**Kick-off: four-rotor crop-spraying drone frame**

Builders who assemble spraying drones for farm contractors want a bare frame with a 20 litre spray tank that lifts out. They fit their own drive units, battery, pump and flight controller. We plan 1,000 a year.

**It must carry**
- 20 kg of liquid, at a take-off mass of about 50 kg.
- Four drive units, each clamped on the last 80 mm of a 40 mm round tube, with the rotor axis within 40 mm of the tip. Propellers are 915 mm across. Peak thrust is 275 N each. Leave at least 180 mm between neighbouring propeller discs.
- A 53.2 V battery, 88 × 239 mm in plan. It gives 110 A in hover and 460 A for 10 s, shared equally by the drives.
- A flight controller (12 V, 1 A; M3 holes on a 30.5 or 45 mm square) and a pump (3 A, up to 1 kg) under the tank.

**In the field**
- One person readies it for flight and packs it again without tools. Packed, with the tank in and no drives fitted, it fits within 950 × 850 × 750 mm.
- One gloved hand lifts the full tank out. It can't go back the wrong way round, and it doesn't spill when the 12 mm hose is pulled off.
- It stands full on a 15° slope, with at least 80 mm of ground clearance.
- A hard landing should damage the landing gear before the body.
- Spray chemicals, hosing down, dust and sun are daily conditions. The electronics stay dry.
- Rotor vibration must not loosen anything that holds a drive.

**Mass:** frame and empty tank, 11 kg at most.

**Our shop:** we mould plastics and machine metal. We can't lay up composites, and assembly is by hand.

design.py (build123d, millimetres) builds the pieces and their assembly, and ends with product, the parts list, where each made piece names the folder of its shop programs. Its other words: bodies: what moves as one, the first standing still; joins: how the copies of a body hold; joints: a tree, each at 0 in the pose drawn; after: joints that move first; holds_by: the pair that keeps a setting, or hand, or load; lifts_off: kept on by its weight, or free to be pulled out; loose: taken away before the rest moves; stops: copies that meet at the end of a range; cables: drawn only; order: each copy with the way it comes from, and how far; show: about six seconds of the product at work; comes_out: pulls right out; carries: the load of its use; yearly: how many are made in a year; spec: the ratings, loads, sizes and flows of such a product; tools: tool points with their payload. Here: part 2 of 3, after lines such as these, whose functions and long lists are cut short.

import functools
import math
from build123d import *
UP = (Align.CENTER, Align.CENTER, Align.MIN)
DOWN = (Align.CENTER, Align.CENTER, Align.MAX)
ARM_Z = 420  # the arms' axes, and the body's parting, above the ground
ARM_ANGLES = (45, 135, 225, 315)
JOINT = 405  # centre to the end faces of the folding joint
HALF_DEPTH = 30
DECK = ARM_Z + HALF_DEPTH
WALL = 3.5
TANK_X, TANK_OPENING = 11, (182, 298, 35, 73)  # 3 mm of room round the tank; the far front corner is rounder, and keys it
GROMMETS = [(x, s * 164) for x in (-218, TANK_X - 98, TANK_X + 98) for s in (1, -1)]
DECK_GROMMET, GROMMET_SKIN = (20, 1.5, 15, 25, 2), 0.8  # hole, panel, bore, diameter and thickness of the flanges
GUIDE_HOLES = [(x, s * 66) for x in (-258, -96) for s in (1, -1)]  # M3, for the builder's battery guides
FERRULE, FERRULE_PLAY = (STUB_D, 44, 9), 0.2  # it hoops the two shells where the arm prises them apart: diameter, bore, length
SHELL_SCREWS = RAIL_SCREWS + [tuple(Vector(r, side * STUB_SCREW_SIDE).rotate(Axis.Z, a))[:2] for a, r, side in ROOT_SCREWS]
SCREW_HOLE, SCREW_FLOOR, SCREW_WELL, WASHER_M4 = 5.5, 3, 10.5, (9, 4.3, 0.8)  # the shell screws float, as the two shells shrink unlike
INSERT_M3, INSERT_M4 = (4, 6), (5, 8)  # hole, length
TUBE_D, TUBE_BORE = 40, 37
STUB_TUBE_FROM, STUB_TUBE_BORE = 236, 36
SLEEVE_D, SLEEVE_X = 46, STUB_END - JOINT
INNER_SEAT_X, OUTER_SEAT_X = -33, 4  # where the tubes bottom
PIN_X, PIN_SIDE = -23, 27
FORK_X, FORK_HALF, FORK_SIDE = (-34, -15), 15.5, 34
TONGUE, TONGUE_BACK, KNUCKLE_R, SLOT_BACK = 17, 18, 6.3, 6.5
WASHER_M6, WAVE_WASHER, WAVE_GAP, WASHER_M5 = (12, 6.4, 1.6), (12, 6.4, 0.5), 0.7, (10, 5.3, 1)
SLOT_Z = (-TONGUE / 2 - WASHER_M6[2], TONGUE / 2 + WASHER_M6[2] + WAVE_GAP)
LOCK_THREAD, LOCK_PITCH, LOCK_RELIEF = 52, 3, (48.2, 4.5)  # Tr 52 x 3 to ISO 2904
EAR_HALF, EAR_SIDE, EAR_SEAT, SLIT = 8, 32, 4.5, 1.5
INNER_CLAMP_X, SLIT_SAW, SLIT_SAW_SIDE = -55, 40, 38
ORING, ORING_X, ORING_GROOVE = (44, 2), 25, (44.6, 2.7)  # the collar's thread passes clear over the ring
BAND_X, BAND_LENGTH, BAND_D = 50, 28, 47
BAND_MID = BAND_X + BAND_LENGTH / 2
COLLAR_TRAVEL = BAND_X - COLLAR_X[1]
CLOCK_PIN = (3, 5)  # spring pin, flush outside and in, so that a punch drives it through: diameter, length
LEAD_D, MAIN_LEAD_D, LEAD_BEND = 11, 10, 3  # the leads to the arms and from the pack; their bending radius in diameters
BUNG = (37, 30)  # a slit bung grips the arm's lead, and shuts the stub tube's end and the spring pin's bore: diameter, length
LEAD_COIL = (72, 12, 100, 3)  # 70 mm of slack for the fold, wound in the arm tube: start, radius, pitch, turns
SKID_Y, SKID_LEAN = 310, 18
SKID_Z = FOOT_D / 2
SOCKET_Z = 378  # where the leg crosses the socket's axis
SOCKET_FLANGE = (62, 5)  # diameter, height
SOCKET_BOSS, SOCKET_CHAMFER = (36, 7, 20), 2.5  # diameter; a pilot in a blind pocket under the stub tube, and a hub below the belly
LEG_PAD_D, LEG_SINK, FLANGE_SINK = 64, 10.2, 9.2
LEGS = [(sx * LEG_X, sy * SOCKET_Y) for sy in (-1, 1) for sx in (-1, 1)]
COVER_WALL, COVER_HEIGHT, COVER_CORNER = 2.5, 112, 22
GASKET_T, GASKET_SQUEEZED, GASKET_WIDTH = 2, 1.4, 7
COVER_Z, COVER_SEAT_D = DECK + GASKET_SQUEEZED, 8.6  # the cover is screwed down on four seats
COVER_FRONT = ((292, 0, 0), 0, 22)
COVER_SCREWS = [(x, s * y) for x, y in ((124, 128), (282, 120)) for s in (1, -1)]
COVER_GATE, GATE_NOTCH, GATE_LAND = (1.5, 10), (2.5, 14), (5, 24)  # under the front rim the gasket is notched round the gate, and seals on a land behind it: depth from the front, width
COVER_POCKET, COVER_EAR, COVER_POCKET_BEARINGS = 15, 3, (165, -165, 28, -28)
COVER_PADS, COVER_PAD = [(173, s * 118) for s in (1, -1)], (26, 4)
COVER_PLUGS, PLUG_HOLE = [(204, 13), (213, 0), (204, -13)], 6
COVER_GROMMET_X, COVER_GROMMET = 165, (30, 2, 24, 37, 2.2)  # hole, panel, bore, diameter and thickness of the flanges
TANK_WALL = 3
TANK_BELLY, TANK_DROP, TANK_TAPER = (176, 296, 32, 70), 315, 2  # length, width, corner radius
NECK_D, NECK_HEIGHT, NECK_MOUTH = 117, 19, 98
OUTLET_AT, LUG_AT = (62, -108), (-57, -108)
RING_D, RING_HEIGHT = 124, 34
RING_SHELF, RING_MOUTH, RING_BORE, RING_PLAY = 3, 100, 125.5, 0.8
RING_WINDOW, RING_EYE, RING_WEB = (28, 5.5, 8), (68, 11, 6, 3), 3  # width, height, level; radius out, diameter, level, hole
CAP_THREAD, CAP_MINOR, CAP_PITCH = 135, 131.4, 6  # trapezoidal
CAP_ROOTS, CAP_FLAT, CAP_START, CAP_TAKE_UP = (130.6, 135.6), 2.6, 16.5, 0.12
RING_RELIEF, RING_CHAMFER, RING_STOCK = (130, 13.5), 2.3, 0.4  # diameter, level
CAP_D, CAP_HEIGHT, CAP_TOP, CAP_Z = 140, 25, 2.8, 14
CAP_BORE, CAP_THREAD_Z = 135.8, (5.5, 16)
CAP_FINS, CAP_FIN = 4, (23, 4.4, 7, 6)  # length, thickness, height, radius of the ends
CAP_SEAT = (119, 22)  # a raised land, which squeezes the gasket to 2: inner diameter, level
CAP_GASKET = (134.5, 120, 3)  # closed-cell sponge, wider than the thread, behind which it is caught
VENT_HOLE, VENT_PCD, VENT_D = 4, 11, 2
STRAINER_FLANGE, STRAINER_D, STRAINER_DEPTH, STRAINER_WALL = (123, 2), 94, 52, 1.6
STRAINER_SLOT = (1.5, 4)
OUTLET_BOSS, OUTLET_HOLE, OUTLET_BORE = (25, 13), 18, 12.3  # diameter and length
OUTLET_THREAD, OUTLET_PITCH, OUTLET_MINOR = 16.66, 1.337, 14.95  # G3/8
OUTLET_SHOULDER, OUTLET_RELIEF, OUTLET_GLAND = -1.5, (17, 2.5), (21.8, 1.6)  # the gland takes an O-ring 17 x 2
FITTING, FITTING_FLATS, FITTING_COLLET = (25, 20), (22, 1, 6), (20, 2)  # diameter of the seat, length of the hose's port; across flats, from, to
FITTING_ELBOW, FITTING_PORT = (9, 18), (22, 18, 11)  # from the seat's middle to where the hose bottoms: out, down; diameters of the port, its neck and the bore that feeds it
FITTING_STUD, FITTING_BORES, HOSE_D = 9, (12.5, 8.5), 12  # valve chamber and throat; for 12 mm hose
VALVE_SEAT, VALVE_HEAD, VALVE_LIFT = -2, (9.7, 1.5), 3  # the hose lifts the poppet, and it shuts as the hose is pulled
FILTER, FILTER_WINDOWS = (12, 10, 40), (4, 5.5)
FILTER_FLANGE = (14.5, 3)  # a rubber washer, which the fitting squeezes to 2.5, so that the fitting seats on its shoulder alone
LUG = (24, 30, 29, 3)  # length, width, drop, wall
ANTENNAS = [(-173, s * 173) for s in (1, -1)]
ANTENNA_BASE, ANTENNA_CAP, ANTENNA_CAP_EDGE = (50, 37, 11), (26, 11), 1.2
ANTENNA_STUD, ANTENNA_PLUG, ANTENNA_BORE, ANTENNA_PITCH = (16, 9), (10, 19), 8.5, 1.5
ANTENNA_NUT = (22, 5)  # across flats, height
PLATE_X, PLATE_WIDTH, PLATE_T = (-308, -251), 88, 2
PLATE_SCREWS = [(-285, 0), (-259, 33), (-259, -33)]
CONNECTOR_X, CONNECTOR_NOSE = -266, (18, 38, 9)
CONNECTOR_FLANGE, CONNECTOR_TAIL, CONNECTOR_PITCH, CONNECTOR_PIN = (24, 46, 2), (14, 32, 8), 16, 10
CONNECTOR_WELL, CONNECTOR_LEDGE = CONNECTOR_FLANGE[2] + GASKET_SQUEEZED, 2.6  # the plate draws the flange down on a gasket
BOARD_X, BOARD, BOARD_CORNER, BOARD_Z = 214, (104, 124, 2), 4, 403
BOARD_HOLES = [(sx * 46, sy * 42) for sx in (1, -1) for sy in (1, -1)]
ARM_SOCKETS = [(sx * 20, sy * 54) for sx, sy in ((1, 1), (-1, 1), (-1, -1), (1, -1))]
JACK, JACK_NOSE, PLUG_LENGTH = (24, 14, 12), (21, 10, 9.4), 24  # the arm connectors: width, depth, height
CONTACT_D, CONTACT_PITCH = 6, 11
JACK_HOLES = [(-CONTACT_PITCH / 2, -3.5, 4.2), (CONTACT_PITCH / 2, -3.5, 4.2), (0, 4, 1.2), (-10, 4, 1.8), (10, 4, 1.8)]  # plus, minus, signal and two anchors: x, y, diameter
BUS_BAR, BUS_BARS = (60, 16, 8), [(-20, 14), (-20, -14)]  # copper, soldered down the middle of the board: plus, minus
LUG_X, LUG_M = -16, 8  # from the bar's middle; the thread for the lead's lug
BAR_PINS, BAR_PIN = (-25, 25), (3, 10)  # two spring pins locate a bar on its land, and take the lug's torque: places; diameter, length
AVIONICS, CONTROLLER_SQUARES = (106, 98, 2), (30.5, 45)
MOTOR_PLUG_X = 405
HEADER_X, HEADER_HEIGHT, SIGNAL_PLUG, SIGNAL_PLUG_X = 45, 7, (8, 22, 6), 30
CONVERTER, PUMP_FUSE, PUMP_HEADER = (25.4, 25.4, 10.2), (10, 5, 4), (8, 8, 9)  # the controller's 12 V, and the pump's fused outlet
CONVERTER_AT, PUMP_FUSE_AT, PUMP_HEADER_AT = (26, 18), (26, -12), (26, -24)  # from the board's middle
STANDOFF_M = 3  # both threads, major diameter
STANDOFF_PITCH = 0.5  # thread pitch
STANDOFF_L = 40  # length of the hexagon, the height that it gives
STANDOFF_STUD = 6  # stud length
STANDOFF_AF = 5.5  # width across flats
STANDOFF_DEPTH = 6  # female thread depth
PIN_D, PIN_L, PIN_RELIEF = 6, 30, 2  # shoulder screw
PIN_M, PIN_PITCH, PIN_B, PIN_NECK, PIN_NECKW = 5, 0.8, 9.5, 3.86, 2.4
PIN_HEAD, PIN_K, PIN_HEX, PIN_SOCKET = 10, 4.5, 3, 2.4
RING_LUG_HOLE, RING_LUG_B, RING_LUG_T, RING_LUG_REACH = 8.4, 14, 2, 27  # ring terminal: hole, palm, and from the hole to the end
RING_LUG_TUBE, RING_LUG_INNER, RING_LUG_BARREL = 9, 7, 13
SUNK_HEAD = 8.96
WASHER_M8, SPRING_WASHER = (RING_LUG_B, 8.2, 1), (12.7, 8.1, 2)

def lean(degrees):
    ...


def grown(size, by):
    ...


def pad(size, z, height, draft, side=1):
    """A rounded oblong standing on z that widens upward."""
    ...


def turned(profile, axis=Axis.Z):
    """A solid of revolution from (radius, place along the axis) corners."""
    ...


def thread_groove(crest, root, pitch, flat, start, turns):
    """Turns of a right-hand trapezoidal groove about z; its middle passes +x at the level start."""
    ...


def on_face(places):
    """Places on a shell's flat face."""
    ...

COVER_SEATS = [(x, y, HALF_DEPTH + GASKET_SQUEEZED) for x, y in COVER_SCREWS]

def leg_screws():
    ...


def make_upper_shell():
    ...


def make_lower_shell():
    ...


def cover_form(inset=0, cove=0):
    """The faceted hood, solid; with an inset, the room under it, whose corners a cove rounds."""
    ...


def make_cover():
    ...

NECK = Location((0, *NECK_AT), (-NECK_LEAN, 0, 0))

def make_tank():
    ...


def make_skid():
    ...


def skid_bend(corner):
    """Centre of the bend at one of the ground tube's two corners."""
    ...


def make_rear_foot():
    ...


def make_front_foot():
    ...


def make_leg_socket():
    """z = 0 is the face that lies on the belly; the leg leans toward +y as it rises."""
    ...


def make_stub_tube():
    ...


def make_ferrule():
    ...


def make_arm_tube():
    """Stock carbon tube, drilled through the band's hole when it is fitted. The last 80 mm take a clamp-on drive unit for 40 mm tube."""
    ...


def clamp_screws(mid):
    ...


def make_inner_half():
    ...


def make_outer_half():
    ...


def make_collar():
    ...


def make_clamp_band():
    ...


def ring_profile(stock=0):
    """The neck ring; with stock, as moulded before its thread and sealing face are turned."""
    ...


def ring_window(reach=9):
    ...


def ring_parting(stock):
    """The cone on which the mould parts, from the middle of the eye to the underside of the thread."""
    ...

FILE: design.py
def make_neck_ring(moulded=False):
    (out, d, height, hole), (relief, level) = RING_EYE, RING_RELIEF
    with BuildPart() as ring:
        with Locations((RING_D / 2 + 3.5, 0, 0)):  # a web and an eye for the cap's tether
            add(pad((10, RING_WEB, 0.8), 0, NECK_HEIGHT, 1))
        add(turned([*ring_parting(RING_STOCK), (out + d, NECK_HEIGHT), (out + d, -1), (ring_parting(RING_STOCK)[1][0] - 0.1, -1)]), mode=Mode.SUBTRACT)
        with Locations(Location((out, 0, height), (90, 0, 0))):
            Cylinder(d / 2, RING_WEB - 0.4)
            if not moulded:
                Cylinder(hole / 2, 2 * RING_WEB, mode=Mode.SUBTRACT)
        add(turned(ring_profile(RING_STOCK * moulded)))
        add(ring_window(), mode=Mode.SUBTRACT)
        if not moulded:
            add(turned([(relief / 2, level), (out + d, level), (out + d, NECK_HEIGHT + out + d - relief / 2), (relief / 2, NECK_HEIGHT)]), mode=Mode.SUBTRACT)
            for turn in thread_groove(CAP_THREAD, CAP_ROOTS[0], CAP_PITCH, CAP_FLAT, CAP_START, 4):
                add(turn, mode=Mode.SUBTRACT)
    return ring.part


SKIRT_START = CAP_START - CAP_PITCH / 2 + CAP_TAKE_UP - CAP_Z


def make_cap(moulded=False):
    (z0, z1), roof = CAP_THREAD_Z, CAP_HEIGHT - CAP_TOP
    length, thick, high, ends = CAP_FIN
    lead, seat, level = (CAP_BORE - CAP_MINOR) / 2, CAP_SEAT[0], CAP_SEAT[1] - 0.2 * moulded
    inside = [(CAP_MINOR / 2 - 0.2, z0), (CAP_MINOR / 2 - 0.5, level)] if moulded else [(CAP_MINOR / 2, z0 + lead), (CAP_MINOR / 2, z1 - lead), (CAP_BORE / 2, z1), (CAP_BORE / 2, level)]
    with BuildPart() as cap:
        Cone(CAP_D / 2 + 0.2, CAP_D / 2 - 0.1, CAP_HEIGHT, align=UP)
        fillet(cap.edges().sort_by(Axis.Z)[-1], 2.5)
        with BuildPart(mode=Mode.PRIVATE) as fins:
            with BuildSketch(Plane.XZ) as crest:
                out = CAP_D / 2 - 0.5
                Polygon((out - length - 2, roof), (out, roof), (out - 0.5, CAP_HEIGHT + high), (out - length + 1, CAP_HEIGHT + high), align=None)
                fillet(crest.vertices().group_by(Axis.Y)[-1], ends)
            revolve(axis=Axis.Z)
            with BuildPart(mode=Mode.INTERSECT), PolarLocations(CAP_D / 2, CAP_FINS):
                add(pad((3 * length, thick, 1), roof, CAP_TOP + high + 1, -2))
        add(fins.part)
        add(turned([(0, 0), (CAP_BORE / 2 + 0.15, 0), (CAP_BORE / 2, z0), *inside, (seat / 2, level), (seat / 2, roof), (0, roof)]), mode=Mode.SUBTRACT)
        for turn in () if moulded else thread_groove(CAP_MINOR, CAP_ROOTS[1], CAP_PITCH, CAP_FLAT, SKIRT_START, 3):
            add(turn, mode=Mode.SUBTRACT)
        with Locations((0, 0, roof)):
            Cylinder(VENT_HOLE / 2, CAP_TOP, align=UP, mode=Mode.SUBTRACT)
            with PolarLocations(VENT_PCD / 2, 4):
                Cylinder(VENT_D / 2, CAP_TOP, align=UP, mode=Mode.SUBTRACT)
    return cap.part


def flat_ring(d, bore, thick):
    with BuildPart() as ring:
        with BuildSketch():
            Circle(d / 2)
            Circle(bore / 2, mode=Mode.SUBTRACT)
        extrude(amount=thick)
    return ring.part


def make_cap_gasket():
    return flat_ring(*CAP_GASKET)


STRAINER_FLOOR_R = STRAINER_D / 2 - STRAINER_DEPTH * lean(3)


def make_strainer():
    """z = 0 is the underside of its flange."""
    (flange, thick), r, wall, (slot, pitch) = STRAINER_FLANGE, STRAINER_D / 2, STRAINER_WALL, STRAINER_SLOT
    with BuildPart() as basket:
        add(turned([(0, -STRAINER_DEPTH), (STRAINER_FLOOR_R, -STRAINER_DEPTH), (r, 0), (flange / 2, 0), (flange / 2 - 0.1, thick), (r - wall + 0.1, thick), (STRAINER_FLOOR_R - wall, wall - STRAINER_DEPTH), (0, wall - STRAINER_DEPTH)]))
        with BuildSketch(Plane.XY.offset(-STRAINER_DEPTH)):
            with GridLocations(0, pitch, 1, 17):
                Rectangle(STRAINER_D, slot)
            Circle(STRAINER_FLOOR_R - 5, mode=Mode.INTERSECT)
            with GridLocations(24, 0, 3, 1):
                Rectangle(3, STRAINER_D, mode=Mode.SUBTRACT)
            Rectangle(8, STRAINER_D, mode=Mode.SUBTRACT)
        extrude(amount=wall, mode=Mode.SUBTRACT)
    return basket.part


def stud(d, pitch, root, end):
    """Corners of a threaded end, from its relief at the shoulder to its chamfered tip."""
    way, r = math.copysign(1, end - root), d / 2
    return [(r - 0.8 * pitch, root), (r - 0.8 * pitch, root + way * 2.5), (r, root + way * 2.5), (r, end - way * 0.7 * pitch), (r - 0.7 * pitch, end)]


def make_outlet_boss():
    """z = 0 is the face that is spin-welded under the tank."""
    (d, length), (relief, width), (gland, deep) = OUTLET_BOSS, OUTLET_RELIEF, OUTLET_GLAND
    pilot, r = OUTLET_HOLE / 2 - 0.1, OUTLET_THREAD / 2
    return turned([(OUTLET_BORE / 2, TANK_WALL), (pilot - 0.3, TANK_WALL), (pilot, TANK_WALL - 0.3), (pilot, 0), (d / 2, 0), (d / 2, -length), (gland / 2, -length), (gland / 2, deep - length),
                   (r, deep - length), (r, OUTLET_SHOULDER - width), (relief / 2, OUTLET_SHOULDER - width), (relief / 2, OUTLET_SHOULDER), (OUTLET_BORE / 2, OUTLET_SHOULDER)])


HOSE_PORT = Location((0, *FITTING_ELBOW), (-90, 0, 0))  # where the hose bottoms; its z runs out along the hose


def make_hose_fitting():
    """An elbow that swivels on its stud; z = 0 is its seat. The hose is pushed in from +y, and a collet holds it."""
    (d, height), (flats, z0, z1), (collet, proud), (chamber, throat) = FITTING, FITTING_FLATS, FITTING_COLLET, FITTING_BORES
    (out, drop), (port, neck, bore) = FITTING_ELBOW, FITTING_PORT
    top, r, hose, back = height + proud, OUTLET_THREAD / 2, HOSE_D / 2 + 0.1, -out - port / 2
    with BuildPart() as fitting:
        add(turned([(0, -FITTING_STUD), (r - 0.8, -FITTING_STUD), (r, 0.8 - FITTING_STUD), (r, 0), (d / 2, 0), (d / 2, z1), (neck / 2, z1), (neck / 2, drop), (0, drop)]))
        with BuildSketch(Plane.XY.offset(z0)):
            Circle(d)
            RegularPolygon(flats / 2, 6, major_radius=False, mode=Mode.SUBTRACT)
        extrude(amount=z1 - z0, mode=Mode.SUBTRACT)
        add(HOSE_PORT * turned([(0, back), (port / 2 - 1, back), (port / 2, back + 1), (port / 2, height - 0.5), (port / 2 - 0.5, height), (collet / 2, height), (collet / 2, top), (0, top)]))
        add(HOSE_PORT * turned([(0, back + 4), (chamber / 2, back + 4), (chamber / 2, VALVE_SEAT), (throat / 2, VALVE_SEAT), (throat / 2, 0), (hose, 0), (hose, top), (0, top)]), mode=Mode.SUBTRACT)
        with Locations((0, 0, -FITTING_STUD)):
            Cylinder(bore / 2, FITTING_STUD + drop, align=UP, mode=Mode.SUBTRACT)
    return fitting.part


def make_outlet_poppet():
    """The fitting's moving part, shut: a head on four fins, whose feet the hose's end pushes."""
    (head, thick), guide, foot = VALVE_HEAD, FITTING_BORES[1] / 2 - 0.1, HOSE_D / 2
    with BuildPart() as poppet:
        with PolarLocations(0, 2, angular_range=180):
            Box(2 * foot, 1, 4 * foot)
        add(turned([(0, VALVE_SEAT), (guide, VALVE_SEAT), (guide, VALVE_LIFT), (foot, VALVE_LIFT), (foot, VALVE_LIFT + 1.5), (0, VALVE_LIFT + 1.5)]), mode=Mode.INTERSECT)
        with Locations((0, 0, VALVE_SEAT)):
            Cylinder(head / 2, thick, align=DOWN)
    return poppet.part


FILTER_Z = OUTLET_SHOULDER - FILTER_FLANGE[1]


def make_outlet_filter():
    """A thimble of gauze in a cage; its windows begin at the tank's floor."""
    (d, bore, height), (flange, thick), (count, width), floor = FILTER, FILTER_FLANGE, FILTER_WINDOWS, TANK_WALL - FILTER_Z
    with BuildPart() as thimble:
        add(turned([(bore / 2, 0), (flange / 2, 0), (flange / 2, thick), (d / 2, thick), (d / 2, height - 0.6), (d / 2 - 0.6, height), (0, height), (0, height - 1), (bore / 2, height - 1)]))
        with Locations((0, 0, floor)), PolarLocations(d / 2, count):
            Box(d / 2, width, height - floor - 2, align=UP, mode=Mode.SUBTRACT)
    return thimble.part


LUG_HOLE = (4.5, 19)  # diameter, drop


def make_pump_lug(drilled=True):
    """z = 0 is the face that is welded under the tank."""
    length, width, drop, wall = LUG
    taper = drop * lean(0.6)
    with BuildPart() as lug:
        with BuildSketch(Plane.XZ):
            Polygon((-length / 2, 0), (1 - length / 2, -wall), (length / 2 - wall, -drop), (length / 2 - taper, -drop), (length / 2, 0), align=None)
        extrude(amount=width / 2, both=True)
        with BuildSketch(Plane.YZ):
            Polygon((-width / 2, 0), (taper - width / 2, -drop), (width / 2 - taper, -drop), (width / 2, 0), align=None)
        extrude(amount=length, both=True, mode=Mode.INTERSECT)
        with Locations((-wall - 5, 0, -wall)), Locations(Rot(180, 0, 0)):
            add(pad((length + 10, width - 2 * wall, 1.5), 0, drop, 0.6), mode=Mode.SUBTRACT)
        if drilled:
            with Locations((0, 0, -LUG_HOLE[1])):
                Cylinder(LUG_HOLE[0] / 2, length, rotation=(0, 90, 0), mode=Mode.SUBTRACT)
    return lug.part


# ================================================================ Deck fittings

def make_antenna_base():
    """Tapped M10 for the builder's aerial mast."""
    (foot_d, top, high), (stud_d, stud_long), r = ANTENNA_BASE, ANTENNA_STUD, ANTENNA_PLUG[0] / 2
    return turned([(r, -stud_long), *stud(stud_d, ANTENNA_PITCH, 0, -stud_long)[::-1], (foot_d / 2, 0), (foot_d / 2, 1), (top / 2, high), (r, high)])


def make_antenna_cap():
    """A knurled plug; z = 0 is the underside of its head."""
    (d, height), (plug, long), edge = ANTENNA_CAP, ANTENNA_PLUG, ANTENNA_CAP_EDGE
    return turned([(0, -long), *stud(plug, ANTENNA_PITCH, 0, -long)[::-1], (d / 2 - 0.4, 0), (d / 2, 0.4), (d / 2, height - edge), (d / 2 - edge, height), (0, height)])


def connector_plate_outline():
    with BuildSketch() as plate:
        with Locations((sum(PLATE_X) / 2 - CONNECTOR_X, 0)):
            RectangleRounded(PLATE_X[1] - PLATE_X[0], PLATE_WIDTH, 3)
        RectangleRounded(*grown((*CONNECTOR_NOSE[:2], 4), 0.3), mode=Mode.SUBTRACT)
        with Locations(*[(x - CONNECTOR_X, y) for x, y in PLATE_SCREWS]):
            Circle(2.25, mode=Mode.SUBTRACT)
    return plate.sketch


def avionics_plate_outline():
    with BuildSketch() as plate:
        RectangleRounded(*AVIONICS[:2], 6)
        with Locations(*BOARD_HOLES):
            Circle(1.7, mode=Mode.SUBTRACT)
        for square in CONTROLLER_SQUARES:
            with GridLocations(square, square, 2, 2):
                Circle(1.7, mode=Mode.SUBTRACT)
        with PolarLocations(38, 4):  # for straps and leads
            SlotOverall(36, 9, rotation=90, mode=Mode.SUBTRACT)
    return plate.sketch


def cover_gasket_outline():
    with BuildSketch() as gasket:
        add(cover_form().faces().sort_by(Axis.Z)[0])
        add(cover_form(GASKET_WIDTH).faces().sort_by(Axis.Z)[0], mode=Mode.SUBTRACT)
        with Locations(*COVER_SCREWS):
            Circle(COVER_SEAT_D / 2 + 0.3, mode=Mode.SUBTRACT)
        with Locations(COVER_FRONT[0]):
            RectangleRounded(2 * GATE_NOTCH[0], GATE_NOTCH[1], 1.5, mode=Mode.SUBTRACT)
    return gasket.sketch


def connector_gasket_outline():
    with BuildSketch() as gasket:
        RectangleRounded(*CONNECTOR_FLANGE[:2], 3)
        RectangleRounded(*grown((*CONNECTOR_TAIL[:2], 2), 0.5), mode=Mode.SUBTRACT)
    return gasket.sketch


def sheet(outline, thick):
    with BuildPart() as flat:
        extrude(outline, amount=thick, dir=(0, 0, 1))
    return flat.part


def make_connector_plate():
    return sheet(connector_plate_outline(), PLATE_T)


def make_avionics_plate():
    return sheet(avionics_plate_outline(), AVIONICS[2])


def make_cover_gasket():
    return sheet(cover_gasket_outline(), GASKET_T)


def make_connector_gasket():
    return sheet(connector_gasket_outline(), GASKET_T)


# ================================================================ Electrics

def socket_holes(y):
    """The holes under an arm socket whose mouth points away from y = 0."""
    way = math.copysign(1, y)
    return [((way * dx, way * dy), d) for dx, dy, d in JACK_HOLES]


def make_power_board():
    with BuildPart() as board:
        with BuildSketch():
            RectangleRounded(*BOARD[:2], BOARD_CORNER)
            with Locations(*BOARD_HOLES):
                Circle(1.6, mode=Mode.SUBTRACT)
            for x, y in ARM_SOCKETS:
                for (dx, dy), d in socket_holes(y):
                    with Locations((x + dx, y + dy)):
                        Circle(d / 2, mode=Mode.SUBTRACT)
            with Locations(*BUS_BARS), Locations(*[(x, 0) for x in BAR_PINS]):
                Circle(1.6, mode=Mode.SUBTRACT)
        extrude(amount=BOARD[2])
    return board.part


JACK_FACE = Plane((0, JACK[1] / 2, JACK[2] / 2), x_dir=(1, 0, 0), z_dir=(0, -1, 0))
CONTACTS = [(s * CONTACT_PITCH / 2, 0) for s in (1, -1)]


def keyed(width, height):
    """An arm connector's section: two corners are cut off, so that it goes in one way only."""
    with BuildSketch() as section:
        Rectangle(width, height)
        chamfer(section.vertices().group_by(Axis.X)[-1], height / 3.5)
    return JACK_FACE * section.sketch


def jack(on_board):
    """Its mouth points to +y."""
    with BuildPart() as socket:
        Box(*JACK, align=UP)
        for place, d in socket_holes(1) if on_board else ():
            with Locations(place):
                Cylinder(d / 2 - 0.1, BOARD[2] + 1, align=DOWN)
        extrude(keyed(JACK_NOSE[0], JACK_NOSE[2]), amount=-JACK_NOSE[1])
        with Locations(JACK_FACE), Locations(*CONTACTS):
            Cylinder(CONTACT_D / 2, JACK_NOSE[1], align=DOWN, mode=Mode.SUBTRACT)
    return socket.part


def make_arm_socket():
    return jack(True)


def make_motor_socket():
    return jack(False)


def make_arm_plug():
    with BuildPart() as plug:
        extrude(keyed(JACK[0], JACK[2] - 0.2), amount=-PLUG_LENGTH)
        extrude(keyed(JACK_NOSE[0], JACK_NOSE[2]), amount=-JACK_NOSE[1], mode=Mode.SUBTRACT)
        with Locations(JACK_FACE.offset(-1)), Locations(*CONTACTS):
            Cylinder(CONTACT_D / 2, JACK_NOSE[1], align=DOWN)
    return plug.part


def make_controller_plug():
    """An eight-way housing; its lead leaves toward +x, at x = 0."""
    length, width, height = SIGNAL_PLUG
    with BuildPart() as plug:
        Box(length, width, height - 1, align=(Align.MAX, Align.CENTER, Align.MIN))
        with Locations((0, 0, height - 1)), GridLocations(0, width - 6, 1, 2):  # keys
            Box(length, 1, 1, align=(Align.MAX, Align.CENTER, Align.MIN))
        with Locations((-length, 0, height / 2)), GridLocations(0, 2.5, 1, 8):
            Box(length, 1, 1, mode=Mode.SUBTRACT)
    return plug.part


def make_bus_bar():
    with BuildPart() as bar:
        Box(*BUS_BAR, align=UP)
        for x, d in ((LUG_X, LUG_M), *((x, BAR_PIN[0]) for x in BAR_PINS)):
            with Locations((x, 0)):
                Cylinder(d / 2, BUS_BAR[2], align=UP, mode=Mode.SUBTRACT)
    return bar.part


def make_cable_lug():
    mouth = RING_LUG_REACH - RING_LUG_BARREL
    with BuildPart() as lug:
        with BuildSketch():
            Circle(RING_LUG_B / 2)
            with Locations((RING_LUG_B / 4, 0)):
                Rectangle(RING_LUG_B / 2 + 0.2, RING_LUG_B)
            Circle(RING_LUG_HOLE / 2, mode=Mode.SUBTRACT)
        extrude(amount=RING_LUG_T)
        with BuildSketch(Plane.YZ.offset(RING_LUG_B / 2)), Locations((0, RING_LUG_T / 2)):  # the flat palm opens into the tube
            RectangleRounded(RING_LUG_B, RING_LUG_T, 0.2 * RING_LUG_T)
        with BuildSketch(Plane.YZ.offset(mouth)), Locations((0, RING_LUG_TUBE / 2)):
            RectangleRounded(RING_LUG_TUBE, RING_LUG_TUBE, RING_LUG_TUBE / 2 - 0.02)
        loft()
        with Locations(Plane.YZ.offset(mouth)), Locations((0, RING_LUG_TUBE / 2)):
            Cylinder(RING_LUG_TUBE / 2, RING_LUG_BARREL, align=UP)
            Cylinder(RING_LUG_INNER / 2, RING_LUG_BARREL, align=UP, mode=Mode.SUBTRACT)
        with Locations((mouth + 1.3, 0, RING_LUG_TUBE)):
            Cylinder(0.8, RING_LUG_TUBE, mode=Mode.SUBTRACT)
    return lug.part


def make_battery_connector():
    """z = 0 is the top of its flange, level with the deck."""
    with BuildPart() as plug:
        for (length, width, height), radius, z in ((CONNECTOR_NOSE, 4, 0), (CONNECTOR_FLANGE, 3, -CONNECTOR_FLANGE[2]), (CONNECTOR_TAIL, 2, -CONNECTOR_FLANGE[2] - CONNECTOR_TAIL[2])):
            with BuildSketch(Plane.XY.offset(z)):
                RectangleRounded(length, width, radius)
            extrude(amount=height)
        fillet(plug.edges().group_by(Axis.Z)[-1], 1.2)
        with BuildSketch(Plane.XY.offset(CONNECTOR_NOSE[2])) as mouth:
            Rectangle(CONNECTOR_TAIL[0] - 1, CONNECTOR_TAIL[1] - 1)
            chamfer(mouth.vertices().group_by(Axis.Y)[-1], 3)
        extrude(amount=-14, mode=Mode.SUBTRACT)
        with Locations(*[(0, s * CONNECTOR_PITCH / 2, CONNECTOR_NOSE[2] - 2) for s in (1, -1)]):
            Cylinder(CONNECTOR_PIN / 2, 12, align=DOWN)
    return plug.part


# ================================================================ Standard parts

def screw(d, length, head, high, key, dome=False):
    with BuildPart() as part:
        if dome:
            with BuildSketch(Plane.XZ):
                with BuildLine():
                    Polyline((0.4 * d, high), (0, high), (0, 0), (head / 2, 0), (head / 2, 0.15 * high))
                    RadiusArc((head / 2, 0.15 * high), (0.4 * d, high), -1.1 * d)
                make_face()
            revolve(axis=Axis.Z)
        else:
            add(turned([(0, 0), (head / 2, 0), (head / 2, 0.9 * high), (head / 2 - 0.1 * high, high), (0, high)]))
        add(turned([(0, 0), (0, -length), (0.39 * d, -length), (d / 2, 0.12 * d - length), (d / 2, 0)]))
        with BuildSketch(Plane.XY.offset(high)):
            RegularPolygon(key / 2, 6, major_radius=False)
        extrude(amount=-0.55 * high, mode=Mode.SUBTRACT)
    return part.part


def make_hinge_pin():
    """z = 0 is the end of the shoulder."""
    with BuildPart() as pin:
        with Locations((0, 0, PIN_L)):
            Cylinder(PIN_HEAD / 2, PIN_K, align=UP)
        chamfer(pin.edges().group_by(Axis.Z)[-1], 0.04 * PIN_HEAD)
        with BuildSketch(Plane.XY.offset(PIN_L + PIN_K)):
            RegularPolygon(PIN_HEX / 2, 6, major_radius=False)
        extrude(amount=-PIN_SOCKET, mode=Mode.SUBTRACT)
        Cylinder(0.47 * PIN_D, PIN_L, align=UP)
        Cylinder(PIN_D / 2, PIN_L - PIN_RELIEF, align=UP)
        chamfer(pin.edges().group_by(Axis.Z)[0], 0.03 * PIN_D)
        Cylinder(PIN_NECK / 2, PIN_NECKW, align=DOWN)
        with Locations((0, 0, -PIN_NECKW)):
            Cylinder(PIN_M / 2, PIN_B - PIN_NECKW, align=DOWN)
        chamfer(pin.edges().group_by(Axis.Z)[0], 0.6 * PIN_PITCH)
    return pin.part


def make_spring_washer():
    d, _, thick = SPRING_WASHER
    with BuildPart() as washer:
        add(flat_ring(*SPRING_WASHER))
        with Locations(Location((d / 2, 0, thick / 2), (30, 0, 0))):
            Box(d / 2, 0.3, 4 * thick, mode=Mode.SUBTRACT)
    return washer.part


def sunk_screw(length):
    """M4 to ISO 10642; z = 0 is the top of its head."""
    with BuildPart() as part:
        add(turned([(0, 0), (0, -length), (1.6, -length), (2, 0.4 - length), (2, 2 - SUNK_HEAD / 2), (SUNK_HEAD / 2, 0)]))
        with BuildSketch():
            RegularPolygon(1.25, 6, major_radius=False)
        extrude(amount=-1.7, mode=Mode.SUBTRACT)
    return part.part


def hexagon(flats, height, bore):
    with BuildPart() as part:
        with BuildSketch():
            RegularPolygon(flats / 2, 6, major_radius=False)
            Circle(bore / 2, mode=Mode.SUBTRACT)
        extrude(amount=height)
    return part.part


def make_lock_nut():
    with BuildPart() as nut:
        add(hexagon(8, 4.7, PIN_M))
        add(turned([(PIN_M / 2, 4.7), (3.75, 4.7), (3.2, 6.2), (PIN_M / 2, 6.2)]))
    return nut.part


def make_standoff():
    with BuildPart() as standoff:
        Cylinder(0.59 * STANDOFF_AF, STANDOFF_L, align=UP)
        chamfer(standoff.edges().filter_by(GeomType.CIRCLE), 0.08 * STANDOFF_AF)  # turned ends, which cut the hexagon's corners
        with BuildSketch():
            RegularPolygon(STANDOFF_AF / 2, 6, major_radius=False, rotation=30)
        extrude(amount=STANDOFF_L, mode=Mode.INTERSECT)
        with Locations((0, 0, STANDOFF_L)):
            Cylinder(STANDOFF_M / 2, STANDOFF_DEPTH, align=DOWN, mode=Mode.SUBTRACT)  # female thread, at its major diameter
        Cylinder(STANDOFF_M / 2 - 0.65 * STANDOFF_PITCH, 1.5 * STANDOFF_PITCH, align=DOWN)  # undercut
        with Locations((0, 0, -1.5 * STANDOFF_PITCH)):
            Cylinder(STANDOFF_M / 2, STANDOFF_STUD - 1.5 * STANDOFF_PITCH, align=DOWN)  # stud
        chamfer(standoff.edges().group_by(Axis.Z)[0], 0.6 * STANDOFF_PITCH)
    return standoff.part


def make_insert(size, thread):
    return turned([(thread / 2, 0), (thread / 2, -size[1]), (size[0] / 2, -size[1]), (size[0] / 2, 0)])


def make_spring_pin(d, length):
    with BuildPart() as pin:
        add(turned([(d / 2 - 0.6, 0), (d / 2 - 0.6, -length), (d / 2 - 0.2, -length), (d / 2, 0.5 - length), (d / 2, 0)]))
        Box(0.3, d, length, align=(Align.CENTER, Align.MIN, Align.MAX), mode=Mode.SUBTRACT)
    return pin.part


def make_o_ring(bore, cord):
    with BuildPart() as ring:
        Torus((bore + cord) / 2, cord / 2)
    return ring.part


def make_grommet(hole, panel, bore, flange, thick):
    """Blind, with its skin on top; the panel lies below z = 0."""
    with BuildPart() as grommet:
        with Locations((0, 0, thick / 2), (0, 0, -panel - thick / 2)):
            Cylinder(flange / 2, thick)
        fillet(grommet.edges(), 0.4 * thick)
        Cylinder(hole / 2, panel, align=DOWN)
        with Locations((0, 0, thick - GROMMET_SKIN)):
            Cylinder(bore / 2, panel + 2 * thick - GROMMET_SKIN, align=DOWN, mode=Mode.SUBTRACT)
        fillet(grommet.edges().group_by(Axis.Z)[0].sort_by(SortBy.RADIUS)[0], 0.2 * thick)
    return grommet.part


def make_cable_bung():
    """z = 0 is its outer face; it tapers to go in."""
    d, length = BUNG
    return turned([(LEAD_D / 2, 0), (d / 2, 0), (d / 2, 3 - length), (d / 2 - 1.5, -length), (LEAD_D / 2, -length)])


def make_hole_plug():
    r = PLUG_HOLE / 2
    return turned([(0, 1.6), (0, -COVER_WALL - 3), (r - 0.6, -COVER_WALL - 3), (r + 0.4, -COVER_WALL - 0.4), (r + 0.4, -COVER_WALL), (r, -COVER_WALL), (r, 0), (r + 1.5, 0), (r + 1.5, 0.7), (r, 1.6)])


def make_vent_valve():
    """z = 0 is the cap's inner face. The umbrella lies under the vent holes and lets air in; the duckbill on its hollow stem lets pressure out."""
    r, tip = VENT_HOLE / 2, CAP_TOP + 5
    with BuildPart() as valve:
        add(turned([(r / 2, -1.6), (r, -1.6), (VENT_PCD / 2 + 3, -0.5), (VENT_PCD / 2 + 3, 0), (r, 0), (r, CAP_TOP), (r + 0.7, CAP_TOP), (r, CAP_TOP + 1.5), (r, tip), (0, tip), (0, tip - 3), (r / 2, tip - 3)]))
        with BuildSketch(Plane.XZ):
            for s in (1, -1):
                Polygon(*[(s * 0.4, tip), (s * (r + 0.5), tip - 4), (s * (r + 0.5), tip)][::s], align=None)
        extrude(amount=r + 1, both=True, mode=Mode.SUBTRACT)
    return valve.part


# ================================================================ Assembly

FLIP = Rot(180, 0, 0)
BELLY = ARM_Z - HALF_DEPTH
BOARD_TOP = BOARD_Z + BOARD[2]
AVIONICS_TOP = BOARD_TOP + STANDOFF_L + AVIONICS[2]
JOINTS = [Rot(0, 0, a) * Pos(JOINT, 0, ARM_Z) for a in ARM_ANGLES]
SKIDS = [Location((0, s * SKID_Y, SKID_Z), (90 + s * SKID_LEAN, 0, 0)) for s in (-1, 1)]
SOCKETS = [Pos(x, y, BELLY) * Rot(0, 0, 180 * (y > 0)) for x, y in LEGS]
TANK = Pos(TANK_X, 0, DECK)
CAP = TANK * NECK * Pos(0, 0, CAP_Z)
OUTLET = TANK * Pos(*OUTLET_AT, -TANK_DROP)
JACKS = [Pos(BOARD_X + x, y, BOARD_TOP) * Rot(0, 0, 180 * (y < 0)) for x, y in ARM_SOCKETS]
BARS = [Pos(BOARD_X + x, y, BOARD_TOP) for x, y in BUS_BARS]
POSTS = [bar * Pos(LUG_X, 0, BUS_BAR[2]) for bar in BARS]
WASHER_SEATS = [seat * Pos(0, 0, RING_LUG_T) for seat in POSTS]
HINGES = [j * Pos(PIN_X, -PIN_SIDE) for j in JOINTS]
FITTING_SEAT = OUTLET * Pos(0, 0, -OUTLET_BOSS[1]) * FLIP
HOSE_END = FITTING_SEAT * HOSE_PORT
MOTOR_SOCKET = Pos(MOTOR_PLUG_X, 0, -math.sqrt(TUBE_BORE ** 2 - JACK[0] ** 2) / 2) * Rot(0, 0, -90)

if __name__ == "__main__":
    stub_tube, ferrule, arm_tube, inner_half, outer_half = make_stub_tube(), make_ferrule(), make_arm_tube(), make_inner_half(), make_outer_half()
    collar, clamp_band, hinge_pin, spring_pin, cable_bung = make_collar(), make_clamp_band(), make_hinge_pin(), make_spring_pin(*CLOCK_PIN), make_cable_bung()
    skid, rear_foot, front_foot, leg_socket, leg_bolt = make_skid(), make_rear_foot(), make_front_foot(), make_leg_socket(), sunk_screw(35)

    antenna_base, antenna_cap, antenna_nut = make_antenna_base(), make_antenna_cap(), hexagon(*ANTENNA_NUT, ANTENNA_STUD[0])
    insert_m3, insert_m4, lock_nut, standoff = make_insert(INSERT_M3, 3), make_insert(INSERT_M4, 4), make_lock_nut(), make_standoff()
    cap_screw, socket_screw, lug_screw = screw(4, 12, 7, 4, 3), sunk_screw(12), screw(LUG_M, 12, 13, 8, 6)
    button_screw, standoff_screw, spring_washer = screw(4, 10, 7.6, 2.2, 2.5, True), screw(3, 6, 5.7, 1.65, 2, True), make_spring_washer()
    shell_washer, nut_washer, washer_m6, washer_m8, wave_washer = (flat_ring(*size) for size in (WASHER_M4, WASHER_M5, WASHER_M6, WASHER_M8, WAVE_WASHER))
    collar_ring, deck_grommet, hole_plug = make_o_ring(*ORING), make_grommet(*DECK_GROMMET), make_hole_plug()
    arm_socket, arm_plug, motor_socket = make_arm_socket(), make_arm_plug(), make_motor_socket()
    bus_bar, bar_pin, cable_lug = make_bus_bar(), make_spring_pin(*BAR_PIN), make_cable_lug()
    assembly = Compound(children=[
        Pos(0, 0, ARM_Z) * FLIP * make_lower_shell(),  # Lower shell-1
        Pos(0, 0, ARM_Z) * make_upper_shell(),  # Upper shell-1
        *[Pos(x, y, ARM_Z) * FLIP * insert_m4 for x, y in SHELL_SCREWS],  # Insert M4
        *[Pos(x, y, ARM_Z + z) * insert_m4 for x, y, z in COVER_SEATS + on_face(PLATE_SCREWS)],  # Insert M4
        *[Pos(x, y, BELLY) * FLIP * insert_m4 for x, y in leg_screws()],  # Insert M4
        *[Pos(x, y, DECK) * insert_m3 for x, y in GUIDE_HOLES],  # Insert M3
        *[Pos(BOARD_X + x, y, BOARD_Z) * insert_m3 for x, y in BOARD_HOLES],  # Insert M3
        *[Pos(x, y, ARM_Z - SCREW_FLOOR) * FLIP * shell_washer for x, y in SHELL_SCREWS],  # Shell washer
        *[Pos(x, y, ARM_Z - SCREW_FLOOR - WASHER_M4[2]) * FLIP * cap_screw for x, y in SHELL_SCREWS],  # Shell screw
        *[Pos(x, y, DECK - WALL) * FLIP * deck_grommet for x, y in GROMMETS],  # Deck grommet
        *[Pos(x, y, DECK) * antenna_base for x, y in ANTENNAS],  # Antenna base
        *[Pos(x, y, DECK + ANTENNA_BASE[2]) * antenna_cap for x, y in ANTENNAS],  # Antenna cap
        *[Pos(x, y, DECK - WALL) * FLIP * antenna_nut for x, y in ANTENNAS],  # Antenna nut
        Pos(CONNECTOR_X, 0, DECK - CONNECTOR_WELL) * make_connector_gasket(),  # Connector gasket-1
        Pos(CONNECTOR_X, 0, DECK) * make_battery_connector(),  # Battery connector-1
        Pos(CONNECTOR_X, 0, DECK) * make_connector_plate(),  # Connector plate-1
        *[Pos(x, y, DECK + PLATE_T) * button_screw for x, y in PLATE_SCREWS],  # Plate screw
        *[j * Pos(STUB_TUBE_FROM - JOINT, 0, 0) * stub_tube for j in JOINTS],  # Stub tube
        *[j * Location((SLEEVE_X - FERRULE[2], 0, 0), (0, 90, 0)) * ferrule for j in JOINTS],  # Stub ferrule
        *[j * Location((INNER_SEAT_X, 0, 0), (0, 90, 0)) * cable_bung for j in JOINTS],  # Cable bung
        *[j * inner_half for j in JOINTS],  # Inner hinge half
        *[j * outer_half for j in JOINTS],  # Outer hinge half
        *[j * collar for j in JOINTS],  # Lock collar
        *[j * Location((ORING_X, 0, 0), (0, 90, 0)) * collar_ring for j in JOINTS],  # Collar O-ring
        *[j * Pos(BAND_MID, 0, 0) * clamp_band for j in JOINTS],  # Clamp band
        *[j * Pos(OUTER_SEAT_X, 0, 0) * arm_tube for j in JOINTS],  # Arm tube
        *[h * Pos(0, 0, FORK_HALF - PIN_L) * hinge_pin for h in HINGES],  # Hinge pin
        *[h * Pos(0, 0, -FORK_HALF) * FLIP * nut_washer for h in HINGES],  # Nut washer
        *[h * Pos(0, 0, -FORK_HALF - WASHER_M5[2]) * FLIP * lock_nut for h in HINGES],  # Hinge nut
        *[h * Pos(0, 0, z) * washer_m6 for h in HINGES for z in (TONGUE / 2, SLOT_Z[0])],  # Hinge washer
        *[h * Pos(0, 0, SLOT_Z[1] - WAVE_GAP) * wave_washer for h in HINGES],  # Wave washer
        *[j * Pos(x, y, EAR_SEAT) * cap_screw for j in JOINTS for mid in (INNER_CLAMP_X, BAND_MID) for x, y in clamp_screws(mid)],  # Clamp screw
        *[j * Pos(x, 0, d / 2) * spring_pin for j in JOINTS for x, d in ((INNER_CLAMP_X, SLEEVE_D), (BAND_MID, BAND_D))],  # Spring pin
        *[place * skid for place in SKIDS],  # Skid
        *[place * Pos(skid_bend(2), 0) * Rot(0, 180, 0) * rear_foot for place in SKIDS],  # Rear foot sleeve
        *[place * Pos(skid_bend(3), 0) * front_foot for place in SKIDS],  # Front foot sleeve
        *[place * leg_socket for place in SOCKETS],  # Leg socket
        *[place * Location(((SOCKET_BOSS[0] - LEG_SINK + SUNK_HEAD) / 2, 0, SOCKET_Z - BELLY), (0, 90, 0)) * leg_bolt for place in SOCKETS],  # Leg bolt
        *[Pos(x, y, BELLY - SOCKET_FLANGE[1] + (FLANGE_SINK - SUNK_HEAD) / 2) * FLIP * socket_screw for x, y in leg_screws()],  # Socket screw
        Pos(BOARD_X, 0, BOARD_Z) * make_power_board(),  # Power board-1
        *[place * arm_socket for place in JACKS],  # Arm socket
        *[place * arm_plug for place in JACKS],  # Arm plug
        *[j * MOTOR_SOCKET * motor_socket for j in JOINTS],  # Motor socket
        *[place * bus_bar for place in BARS],  # Bus bar
        Pos(BOARD_X, 0, BOARD_TOP) * Pos(*CONVERTER_AT) * Box(*CONVERTER, align=UP),  # Converter-1
        Pos(BOARD_X, 0, BOARD_TOP) * Pos(*PUMP_FUSE_AT) * Box(*PUMP_FUSE, align=UP),  # Pump fuse-1
        Pos(BOARD_X, 0, BOARD_TOP) * Pos(*PUMP_HEADER_AT) * Box(*PUMP_HEADER, align=UP),  # Pump header-1
        *[place * Pos(x, 0, BUS_BAR[2]) * bar_pin for place in BARS for x in BAR_PINS],  # Bar pin
        *[seat * Rot(0, 0, 180) * cable_lug for seat in POSTS],  # Cable lug
        *[seat * washer_m8 for seat in WASHER_SEATS],  # Terminal washer
        *[seat * Pos(0, 0, WASHER_M8[2]) * spring_washer for seat in WASHER_SEATS],  # Spring washer
        *[seat * Pos(0, 0, WASHER_M8[2] + SPRING_WASHER[2]) * lug_screw for seat in WASHER_SEATS],  # Lug screw
        *[Pos(BOARD_X + x, y, BOARD_TOP) * standoff for x, y in BOARD_HOLES],  # Standoff
        Pos(BOARD_X, 0, BOARD_TOP + STANDOFF_L) * make_avionics_plate(),  # Avionics plate-1
        *[Pos(BOARD_X + x, y, AVIONICS_TOP) * standoff_screw for x, y in BOARD_HOLES],  # Standoff screw
        Pos(BOARD_X + SIGNAL_PLUG_X, 0, AVIONICS_TOP) * make_controller_plug(),  # Controller plug-1
        Pos(0, 0, DECK) * make_cover_gasket(),  # Cover gasket-1
        Pos(0, 0, COVER_Z) * make_cover(),  # Cover-1
        *[Pos(x, y, COVER_Z + COVER_EAR) * button_screw for x, y in COVER_SCREWS],  # Cover screw
        Pos(COVER_GROMMET_X, 0, COVER_Z + COVER_HEIGHT - COVER_WALL) * FLIP * make_grommet(*COVER_GROMMET),  # Cover grommet-1
        *[Pos(x, y, COVER_Z + COVER_HEIGHT) * hole_plug for x, y in COVER_PLUGS],  # Cover plug
        *[Pos(x, y, COVER_Z + COVER_HEIGHT + COVER_PAD[1]) * hole_plug for x, y in COVER_PADS],  # Cover plug
        TANK * make_tank(),  # Tank-1
        TANK * NECK * make_neck_ring(),  # Neck ring-1
        TANK * NECK * Pos(0, 0, NECK_HEIGHT + RING_SHELF) * make_strainer(),  # Strainer-1
        CAP * make_cap(),  # Tank cap-1
        CAP * Pos(0, 0, CAP_SEAT[1] - CAP_GASKET[2]) * make_cap_gasket(),  # Cap gasket-1
        CAP * Pos(0, 0, CAP_HEIGHT - CAP_TOP) * make_vent_valve(),  # Vent valve-1
        OUTLET * make_outlet_boss(),  # Outlet boss-1
        OUTLET * Pos(0, 0, FILTER_Z) * make_outlet_filter(),  # Outlet filter-1
        FITTING_SEAT * Pos(0, 0, -OUTLET_GLAND[1] / 2) * make_o_ring(17, 2),  # Outlet O-ring-1
        FITTING_SEAT * make_hose_fitting(),  # Hose fitting-1
        HOSE_END * make_outlet_poppet(),  # Outlet poppet-1
        TANK * Pos(*LUG_AT, -TANK_DROP) * make_pump_lug(),  # Pump lug-1
    ])


# ================================================================ Product

def made(folder, material, finish, **more):
    return {"folder": folder, "material": material, "finish": finish, **more}


def bought(name, material, finish, grams, **more):
    return {"bought": name, "material": material, "finish": finish, "grams": grams, **more}


def thread(male, d, pitch, start, end):
    return {"male": male, "d": d, "pitch": pitch, "from": list(start), "to": list(end)}


def copies(name, first, last):
    return [f"{name}-{n}" for n in range(first, last + 1)]


def point(place, *local):
    return [round(v, 3) for v in (place * Pos(*local)).position]


def way(place, *local):
    return [round(v, 4) for v in (place * Pos(*local)).position - place.position]


def put(names, direction=None, travel=None, **more):
    step = {"put": [names] if isinstance(names, str) else names}
    return {**step, "from": list(direction), "travel": travel, **more} if direction else {**step, **more}


ABOVE, BELOW = (0, 0, 1), (0, 0, -1)
ARMS = list(enumerate(JOINTS, 1))
UNLOCKED, CAP_OFF, TANK_OUT = 360 * COLLAR_TRAVEL / LOCK_PITCH, 360 * (RING_HEIGHT - CAP_Z - CAP_THREAD_Z[0]) / CAP_PITCH, 370
ALUMINIUM, BLACK, SHELL_COLOUR = "aluminium 6061-T6", "#26232e anodised aluminium", "#26232e plastic"
STOP_FITTING = "self-closing push-fit swivel elbow for liquids, 12 mm hose to G3/8, PP with a sprung poppet and FKM seals"
N_SHELL, N_DECK, N_LEG = len(SHELL_SCREWS), len(COVER_SCREWS + PLATE_SCREWS), len(leg_screws())
BOSS_INSERTS, DECK_INSERTS, LEG_INSERTS = copies("Insert M4", 1, N_SHELL), copies("Insert M4", N_SHELL + 1, N_SHELL + N_DECK), copies("Insert M4", N_SHELL + N_DECK + 1, N_SHELL + N_DECK + N_LEG)
GUIDE_INSERTS, BOARD_INSERTS = copies("Insert M3", 1, 4), copies("Insert M3", 5, 8)
SUPPLIES = ["Converter-1", "Pump fuse-1", "Pump header-1"]
TANK_PIECES = ["Tank-1", "Neck ring-1", "Strainer-1", "Outlet boss-1", "Outlet filter-1", "Outlet O-ring-1", "Hose fitting-1", "Pump lug-1"]


def screwed(name, place, axis, lead, along, beyond):
    return put(name, path=[way(place, *(along * a for a in axis)), way(place, *(beyond * a for a in axis))], lead=lead, at=point(place, 0, 0, 0))


def arm_steps(k, joint):
    out, side = way(joint, 1, 0, 0), way(joint, 0, -1, 0)
    return [
        put(f"Stub ferrule-{k}", out, 60), put(f"Cable bung-{k}", out, 45), put(f"Inner hinge half-{k}", out, 60), put(f"Spring pin-{2 * k - 1}", ABOVE, 15), put(copies("Clamp screw", 4 * k - 3, 4 * k - 2), ABOVE, 25),
        put(f"Outer hinge half-{k}", out, 45), put(copies("Hinge washer", 2 * k - 1, 2 * k), side, 20), put(f"Wave washer-{k}", side, 20),
        put(f"Hinge pin-{k}", ABOVE, 50), put(f"Nut washer-{k}", BELOW, 15), put(f"Hinge nut-{k}", BELOW, 15),
        put(f"Collar O-ring-{k}", out, 70), screwed(f"Lock collar-{k}", joint, (1, 0, 0), LOCK_PITCH, 15, 85), put(f"Clamp band-{k}", out, 40), put(f"Arm tube-{k}", out, 90),
        put(f"Spring pin-{2 * k}", ABOVE, 15), put(copies("Clamp screw", 4 * k - 1, 4 * k), ABOVE, 25), put(f"Motor socket-{k}", out, 80)]


def skid_steps(k, place):
    legs = (2 * k - 1, 2 * k)
    return [
        {"group": f"skid {k}", "steps": [
            put(f"Skid-{k}"), put([f"Rear foot sleeve-{k}", f"Front foot sleeve-{k}"], along=f"Skid-{k}"), put(copies("Leg socket", *legs), way(place, 0, 1, 0), 50),
            put(copies("Leg bolt", *legs), way(SOCKETS[2 * k - 1], 1, 0, 0), 45)]},
        put(f"@skid {k}", BELOW, 50), put(copies("Socket screw", 8 * k - 7, 8 * k), BELOW, 32)]


def run(corners, d):
    """Points and directions of a cable of diameter d, laid on the frame along corners that it rounds at its bending radius."""
    corners = [Vector(*p) for p in corners]
    legs = [(b - a).normalized() for a, b in zip(corners, corners[1:])]
    marks = [(corners[0], legs[0])]
    for at, a, b in zip(corners[1:], legs, legs[1:]):
        half, radius = a.get_angle(b) / 2, LEAD_BEND * d
        middle = at + (b - a) * radius * lean(half / 2) / (2 * math.cos(math.radians(half)))
        marks += [(at - a * radius * lean(half), a), (middle, (a + b).normalized()), (at + b * radius * lean(half), b)] if half > 12 else [(middle, (a + b).normalized())]
    return [["frame", [round(v, 2) for v in p], [round(v, 4) for v in heading]] for p, heading in [*marks, (corners[-1], legs[-1])]]


def arm_lead(k, joint):
    """From its plug on the board through the body, the stub and the joint to the socket in the arm's tip."""
    (x, y), plug = ARM_SOCKETS[k - 1], point(JACKS[k - 1], 0, JACK[1] / 2 + PLUG_LENGTH, JACK[2] / 2)
    s = math.copysign(1, y)
    rail = [(plug[0], 120, plug[2]), (177, 120, plug[2]), (159, 163, 414)] if x > 0 else [(plug[0], 105, plug[2]), (78, 172, 430), (-90, 172, 424), (-163, 163, ARM_Z)]
    out, (start, radius, pitch, turns) = way(joint, 1, 0, 0), LEAD_COIL
    coil = [joint * Pos(start + n * pitch / 4, 0, 0) * Rot(90 * n, 0, 0) for n in range(4 * turns)]
    return [*run([plug, *[(a, s * b, c) for a, b, c in rail], *[point(joint, INNER_SEAT_X - n * BUNG[1], 0, 0) for n in (3, 1.5, 0)]], LEAD_D),
            [f"arm {k}", point(joint, 10, 0, 0), out], *[[f"arm {k}", point(place, 0, 0, -radius), way(place, 1, math.tau * radius / pitch, 0)] for place in coil],
            [f"arm {k}", point(joint * MOTOR_SOCKET, 0, -JACK[1] / 2, JACK[2] / 2), out]]


def main_lead(pole, front_z, rear_z):
    """From its lug on the board along the far rail to its cup under the battery connector."""
    lug, side = point(POSTS[pole], -RING_LUG_REACH, 0, RING_LUG_TUBE / 2), (0.5 - pole) * CONNECTOR_PITCH
    return run([lug, (118, lug[1], lug[2]), (118, lug[1] + 56, front_z), (118, 120, front_z), (78, 160, front_z), (-60, 160, front_z), (-130, 143.5, rear_z), (-222, 143.5, rear_z), (-258, 108, rear_z),
                (CONNECTOR_X, side, rear_z), (CONNECTOR_X, side, DECK - CONNECTOR_FLANGE[2] - CONNECTOR_TAIL[2])], MAIN_LEAD_D)


product = {
    "name": "Four-arm spraying drone frame",
    "yearly": 1000,
    "pieces": {
        "Lower shell": made("lower_shell", "PA6-GF30", SHELL_COLOUR),
        "Upper shell": made("upper_shell", "PA6-GF30", SHELL_COLOUR),
        "Stub tube": made("stub_tube", ALUMINIUM, "anodised aluminium"),
        "Stub ferrule": made("ferrule", ALUMINIUM, BLACK),
        "Inner hinge half": made("inner_half", ALUMINIUM, BLACK),
        "Outer hinge half": made("outer_half", ALUMINIUM, BLACK),
        "Lock collar": made("collar", ALUMINIUM, BLACK),
        "Clamp band": made("clamp_band", ALUMINIUM, BLACK),
        "Skid": made("skid", ALUMINIUM, "#26232e paint"),
        "Leg socket": made("leg_socket", ALUMINIUM, BLACK),
        "Cover": made("cover", "ASA", "white plastic"),
        "Cover gasket": made("cover_gasket", "foam", "black rubber"),
        "Connector gasket": made("connector_gasket", "foam", "black rubber"),
        "Connector plate": made("connector_plate", "aluminium 5052-H32", "#4a4858 anodised aluminium"),
        "Antenna base": made("antenna_base", "PA6", SHELL_COLOUR, threads=[thread(True, ANTENNA_STUD[0], ANTENNA_PITCH, (0, 0, -ANTENNA_STUD[1]), (0, 0, -2.5)), thread(False, ANTENNA_PLUG[0], ANTENNA_PITCH, (0, 0, ANTENNA_BASE[2]), (0, 0, -ANTENNA_STUD[1]))]),
        "Antenna cap": made("antenna_cap", "PA6", "black plastic", threads=[thread(True, ANTENNA_PLUG[0], ANTENNA_PITCH, (0, 0, -ANTENNA_PLUG[1]), (0, 0, -2.5))]),
        "Power board": made("power_board", "FR4", "black"),
        "Bus bar": made("bus_bar", "copper", "tin"),
        "Avionics plate": made("avionics_plate", "phenolic laminate", "black plastic"),
        "Tank": made("tank", "HDPE", "#dde8f0 plastic"),
        "Neck ring": made("neck_ring", "HDPE", "black plastic"),
        "Tank cap": made("cap", "HDPE", "black plastic"),
        "Cap gasket": made("cap_gasket", "foam", "black rubber"),
        "Strainer": made("strainer", "PP", "white plastic"),
        "Outlet boss": made("outlet_boss", "HDPE", "black plastic", threads=[thread(False, OUTLET_THREAD, OUTLET_PITCH, (0, 0, OUTLET_GLAND[1] - OUTLET_BOSS[1]), (0, 0, OUTLET_SHOULDER - OUTLET_RELIEF[1]))]),
        "Pump lug": made("pump_lug", "HDPE", "black plastic"),
        "Arm tube": bought("carbon fibre tube 40 x 37, roll-wrapped, matt, 431 long", "carbon fibre", "#2e2b36 paint", 121),
        "Rear foot sleeve": bought("foam rubber hose 18 x 28, 106 long", "rubber EPDM", "#2e2b36 rubber", 11.5, flexible=True),
        "Front foot sleeve": bought("foam rubber hose 18 x 28, 106 long", "rubber EPDM", "#2e2b36 rubber", 11.5, flexible=True),
        "Insert M4": {"bought": "INSERT M4x8"},
        "Insert M3": {"bought": "INSERT M3x6"},
        # Every screw without a lock nut or spring washer goes in with a thread locker that is safe on plastics, which is no join here
        **{name: {"bought": size, "material": "stainless steel 304", "finish": "stainless steel"} for name, size in (
            ("Shell screw", "ISO4762 M4x12"), ("Clamp screw", "ISO4762 M4x12"), ("Socket screw", "ISO10642 M4x12"), ("Lug screw", "ISO4762 M8x12"),
            ("Leg bolt", "ISO10642 M4x35"), ("Plate screw", "ISO7380 M4x10"), ("Cover screw", "ISO7380 M4x10"), ("Standoff screw", "ISO7380 M3x6"), ("Hinge nut", "ISO7040 M5"),
            ("Shell washer", "ISO7089 M4"), ("Nut washer", "ISO7089 M5"))},
        "Hinge pin": bought("shoulder screw 6 x 30, M5, ISO 7379, 12.9, zinc flake", "alloy steel 12.9", "zinc steel", 10.4, threads=[thread(True, PIN_M, PIN_PITCH, (0, 0, -PIN_NECKW), (0, 0, -PIN_B))]),
        "Hinge washer": {"bought": "NYLON M6"},
        "Wave washer": {"bought": "DIN137 M6", "material": "stainless spring steel 301", "finish": "stainless steel"},
        "Terminal washer": bought("shim washer 8 x 14 x 1, DIN 988, stainless", "stainless steel 304", "stainless steel", 0.8),
        "Spring washer": bought("spring lock washer M8, DIN 7980, square section, 8.1 x 12.7 x 2", "zinc steel", "zinc steel", 1.1),
        "Collar O-ring": {"bought": "ORING 44x2", "material": "rubber NBR"},  # it drags on the collar, and seals nothing
        "Outlet O-ring": {"bought": "ORING 17x2", "material": "rubber FKM"},
        "Hose fitting": bought(STOP_FITTING, "PP", "black plastic", 17, threads=[thread(True, OUTLET_THREAD, OUTLET_PITCH, (0, 0, 0), (0, 0, -FITTING_STUD))]),
        "Outlet poppet": bought(STOP_FITTING, "PP", "white plastic", 1),
        "Outlet filter": bought("thimble strainer 12 x 40, 50 mesh stainless gauze, on an FKM washer 14.5 x 3", "rubber FKM", "black rubber", 3),
        "Spring pin": bought("slotted spring pin ISO 8752 3 x 5, stainless", "stainless spring steel 301", "blackened steel", 0.2),
        "Bar pin": bought("slotted spring pin ISO 8752 3 x 10, stainless", "stainless spring steel 301", "stainless steel", 0.3),
        "Antenna nut": bought("nylon panel nut M16x1.5, hexagon 22, 5 thick", "PA6", "black plastic", 1.3, threads=[thread(False, ANTENNA_STUD[0], ANTENNA_PITCH, (0, 0, 0), (0, 0, ANTENNA_NUT[1]))]),
        "Standoff": bought("male-female hexagon standoff M3 x 40 + 6, 5.5 across flats, brass", "brass", "brass", 9, threads=[thread(True, 3, 0.5, (0, 0, -0.75), (0, 0, -6)), thread(False, 3, 0.5, (0, 0, STANDOFF_L), (0, 0, STANDOFF_L - STANDOFF_DEPTH))]),
        "Deck grommet": bought("rubber grommet, blind, for a 20 mm hole, 20 x 15, 1.5 mm panel", "rubber", "black rubber", 2.1, flexible=True),
        "Cover grommet": bought("rubber grommet, blind, for a 30 mm hole, 30 x 24, 2 mm panel", "rubber", "black rubber", 4.7, flexible=True),
        "Cable bung": bought("tapered rubber bung 37 x 30, slit, for one 11 mm cable", "rubber EPDM", "black rubber", 32, flexible=True),
        "Cover plug": bought("rubber blanking plug for a 6 mm hole, 2.5 mm panel", "rubber", "black rubber", 0.3, flexible=True),
        "Vent valve": bought("two-way duckbill and umbrella valve 17 mm, opens inward at 10 mbar and outward at 20 mbar", "silicone", "red rubber", 0.4, flexible=True),
        "Battery connector": bought("anti-spark battery connector, sealed panel plug, two 10 mm contacts, 80 V 200 A, 500 A for 10 s", "PA6", "#f0903c plastic", 32),
        "Arm socket": bought("keyed board socket, angled, two 6 mm contacts and signal, 80 V 70 A, 140 A for 10 s", "PA6", "#f0b020 plastic", 12),
        "Arm plug": bought("keyed cable plug, two 6 mm contacts and signal, 80 V 70 A, 140 A for 10 s", "PA6", "#f0b020 plastic", 10),
        "Motor socket": bought("keyed cable socket, two 6 mm contacts and signal, 80 V 70 A, 140 A for 10 s", "PA6", "#f0b020 plastic", 10),
        "Controller plug": bought("JST XH cable plug, 8 ways, 3 A", "PA6", "white plastic", 1),
        "Converter": bought("DC-DC converter, 18 to 75 V in, 12 V 1.25 A out, 25.4 x 25.4 x 10.2", "PA6", "black plastic", 15),
        "Pump fuse": bought("board fuse 5 A, 125 V DC, in its holder", "PA6", "white plastic", 0.5),
        "Pump header": bought("keyed board header, 2 ways, 250 V 10 A", "PA6", "white plastic", 1),
        "Cable lug": bought("bare ring terminal 25 mm2, M8", "copper, tinned", "tin", 6.6),
    },
    "bodies": {
        "frame": ["Lower shell-1", "Upper shell-1"],
        **{f"arm {k}": [*(f"{name}-{k}" for name in ("Outer hinge half", "Arm tube", "Clamp band", "Collar O-ring", "Motor socket")), f"Spring pin-{2 * k}", *copies("Clamp screw", 4 * k - 1, 4 * k)] for k, _ in ARMS},
        **{f"collar {k}": [f"Lock collar-{k}"] for k, _ in ARMS},
        "tank": TANK_PIECES,
        "poppet": ["Outlet poppet-1"],
        "cap": ["Tank cap-1", "Cap gasket-1", "Vent valve-1"],
    },
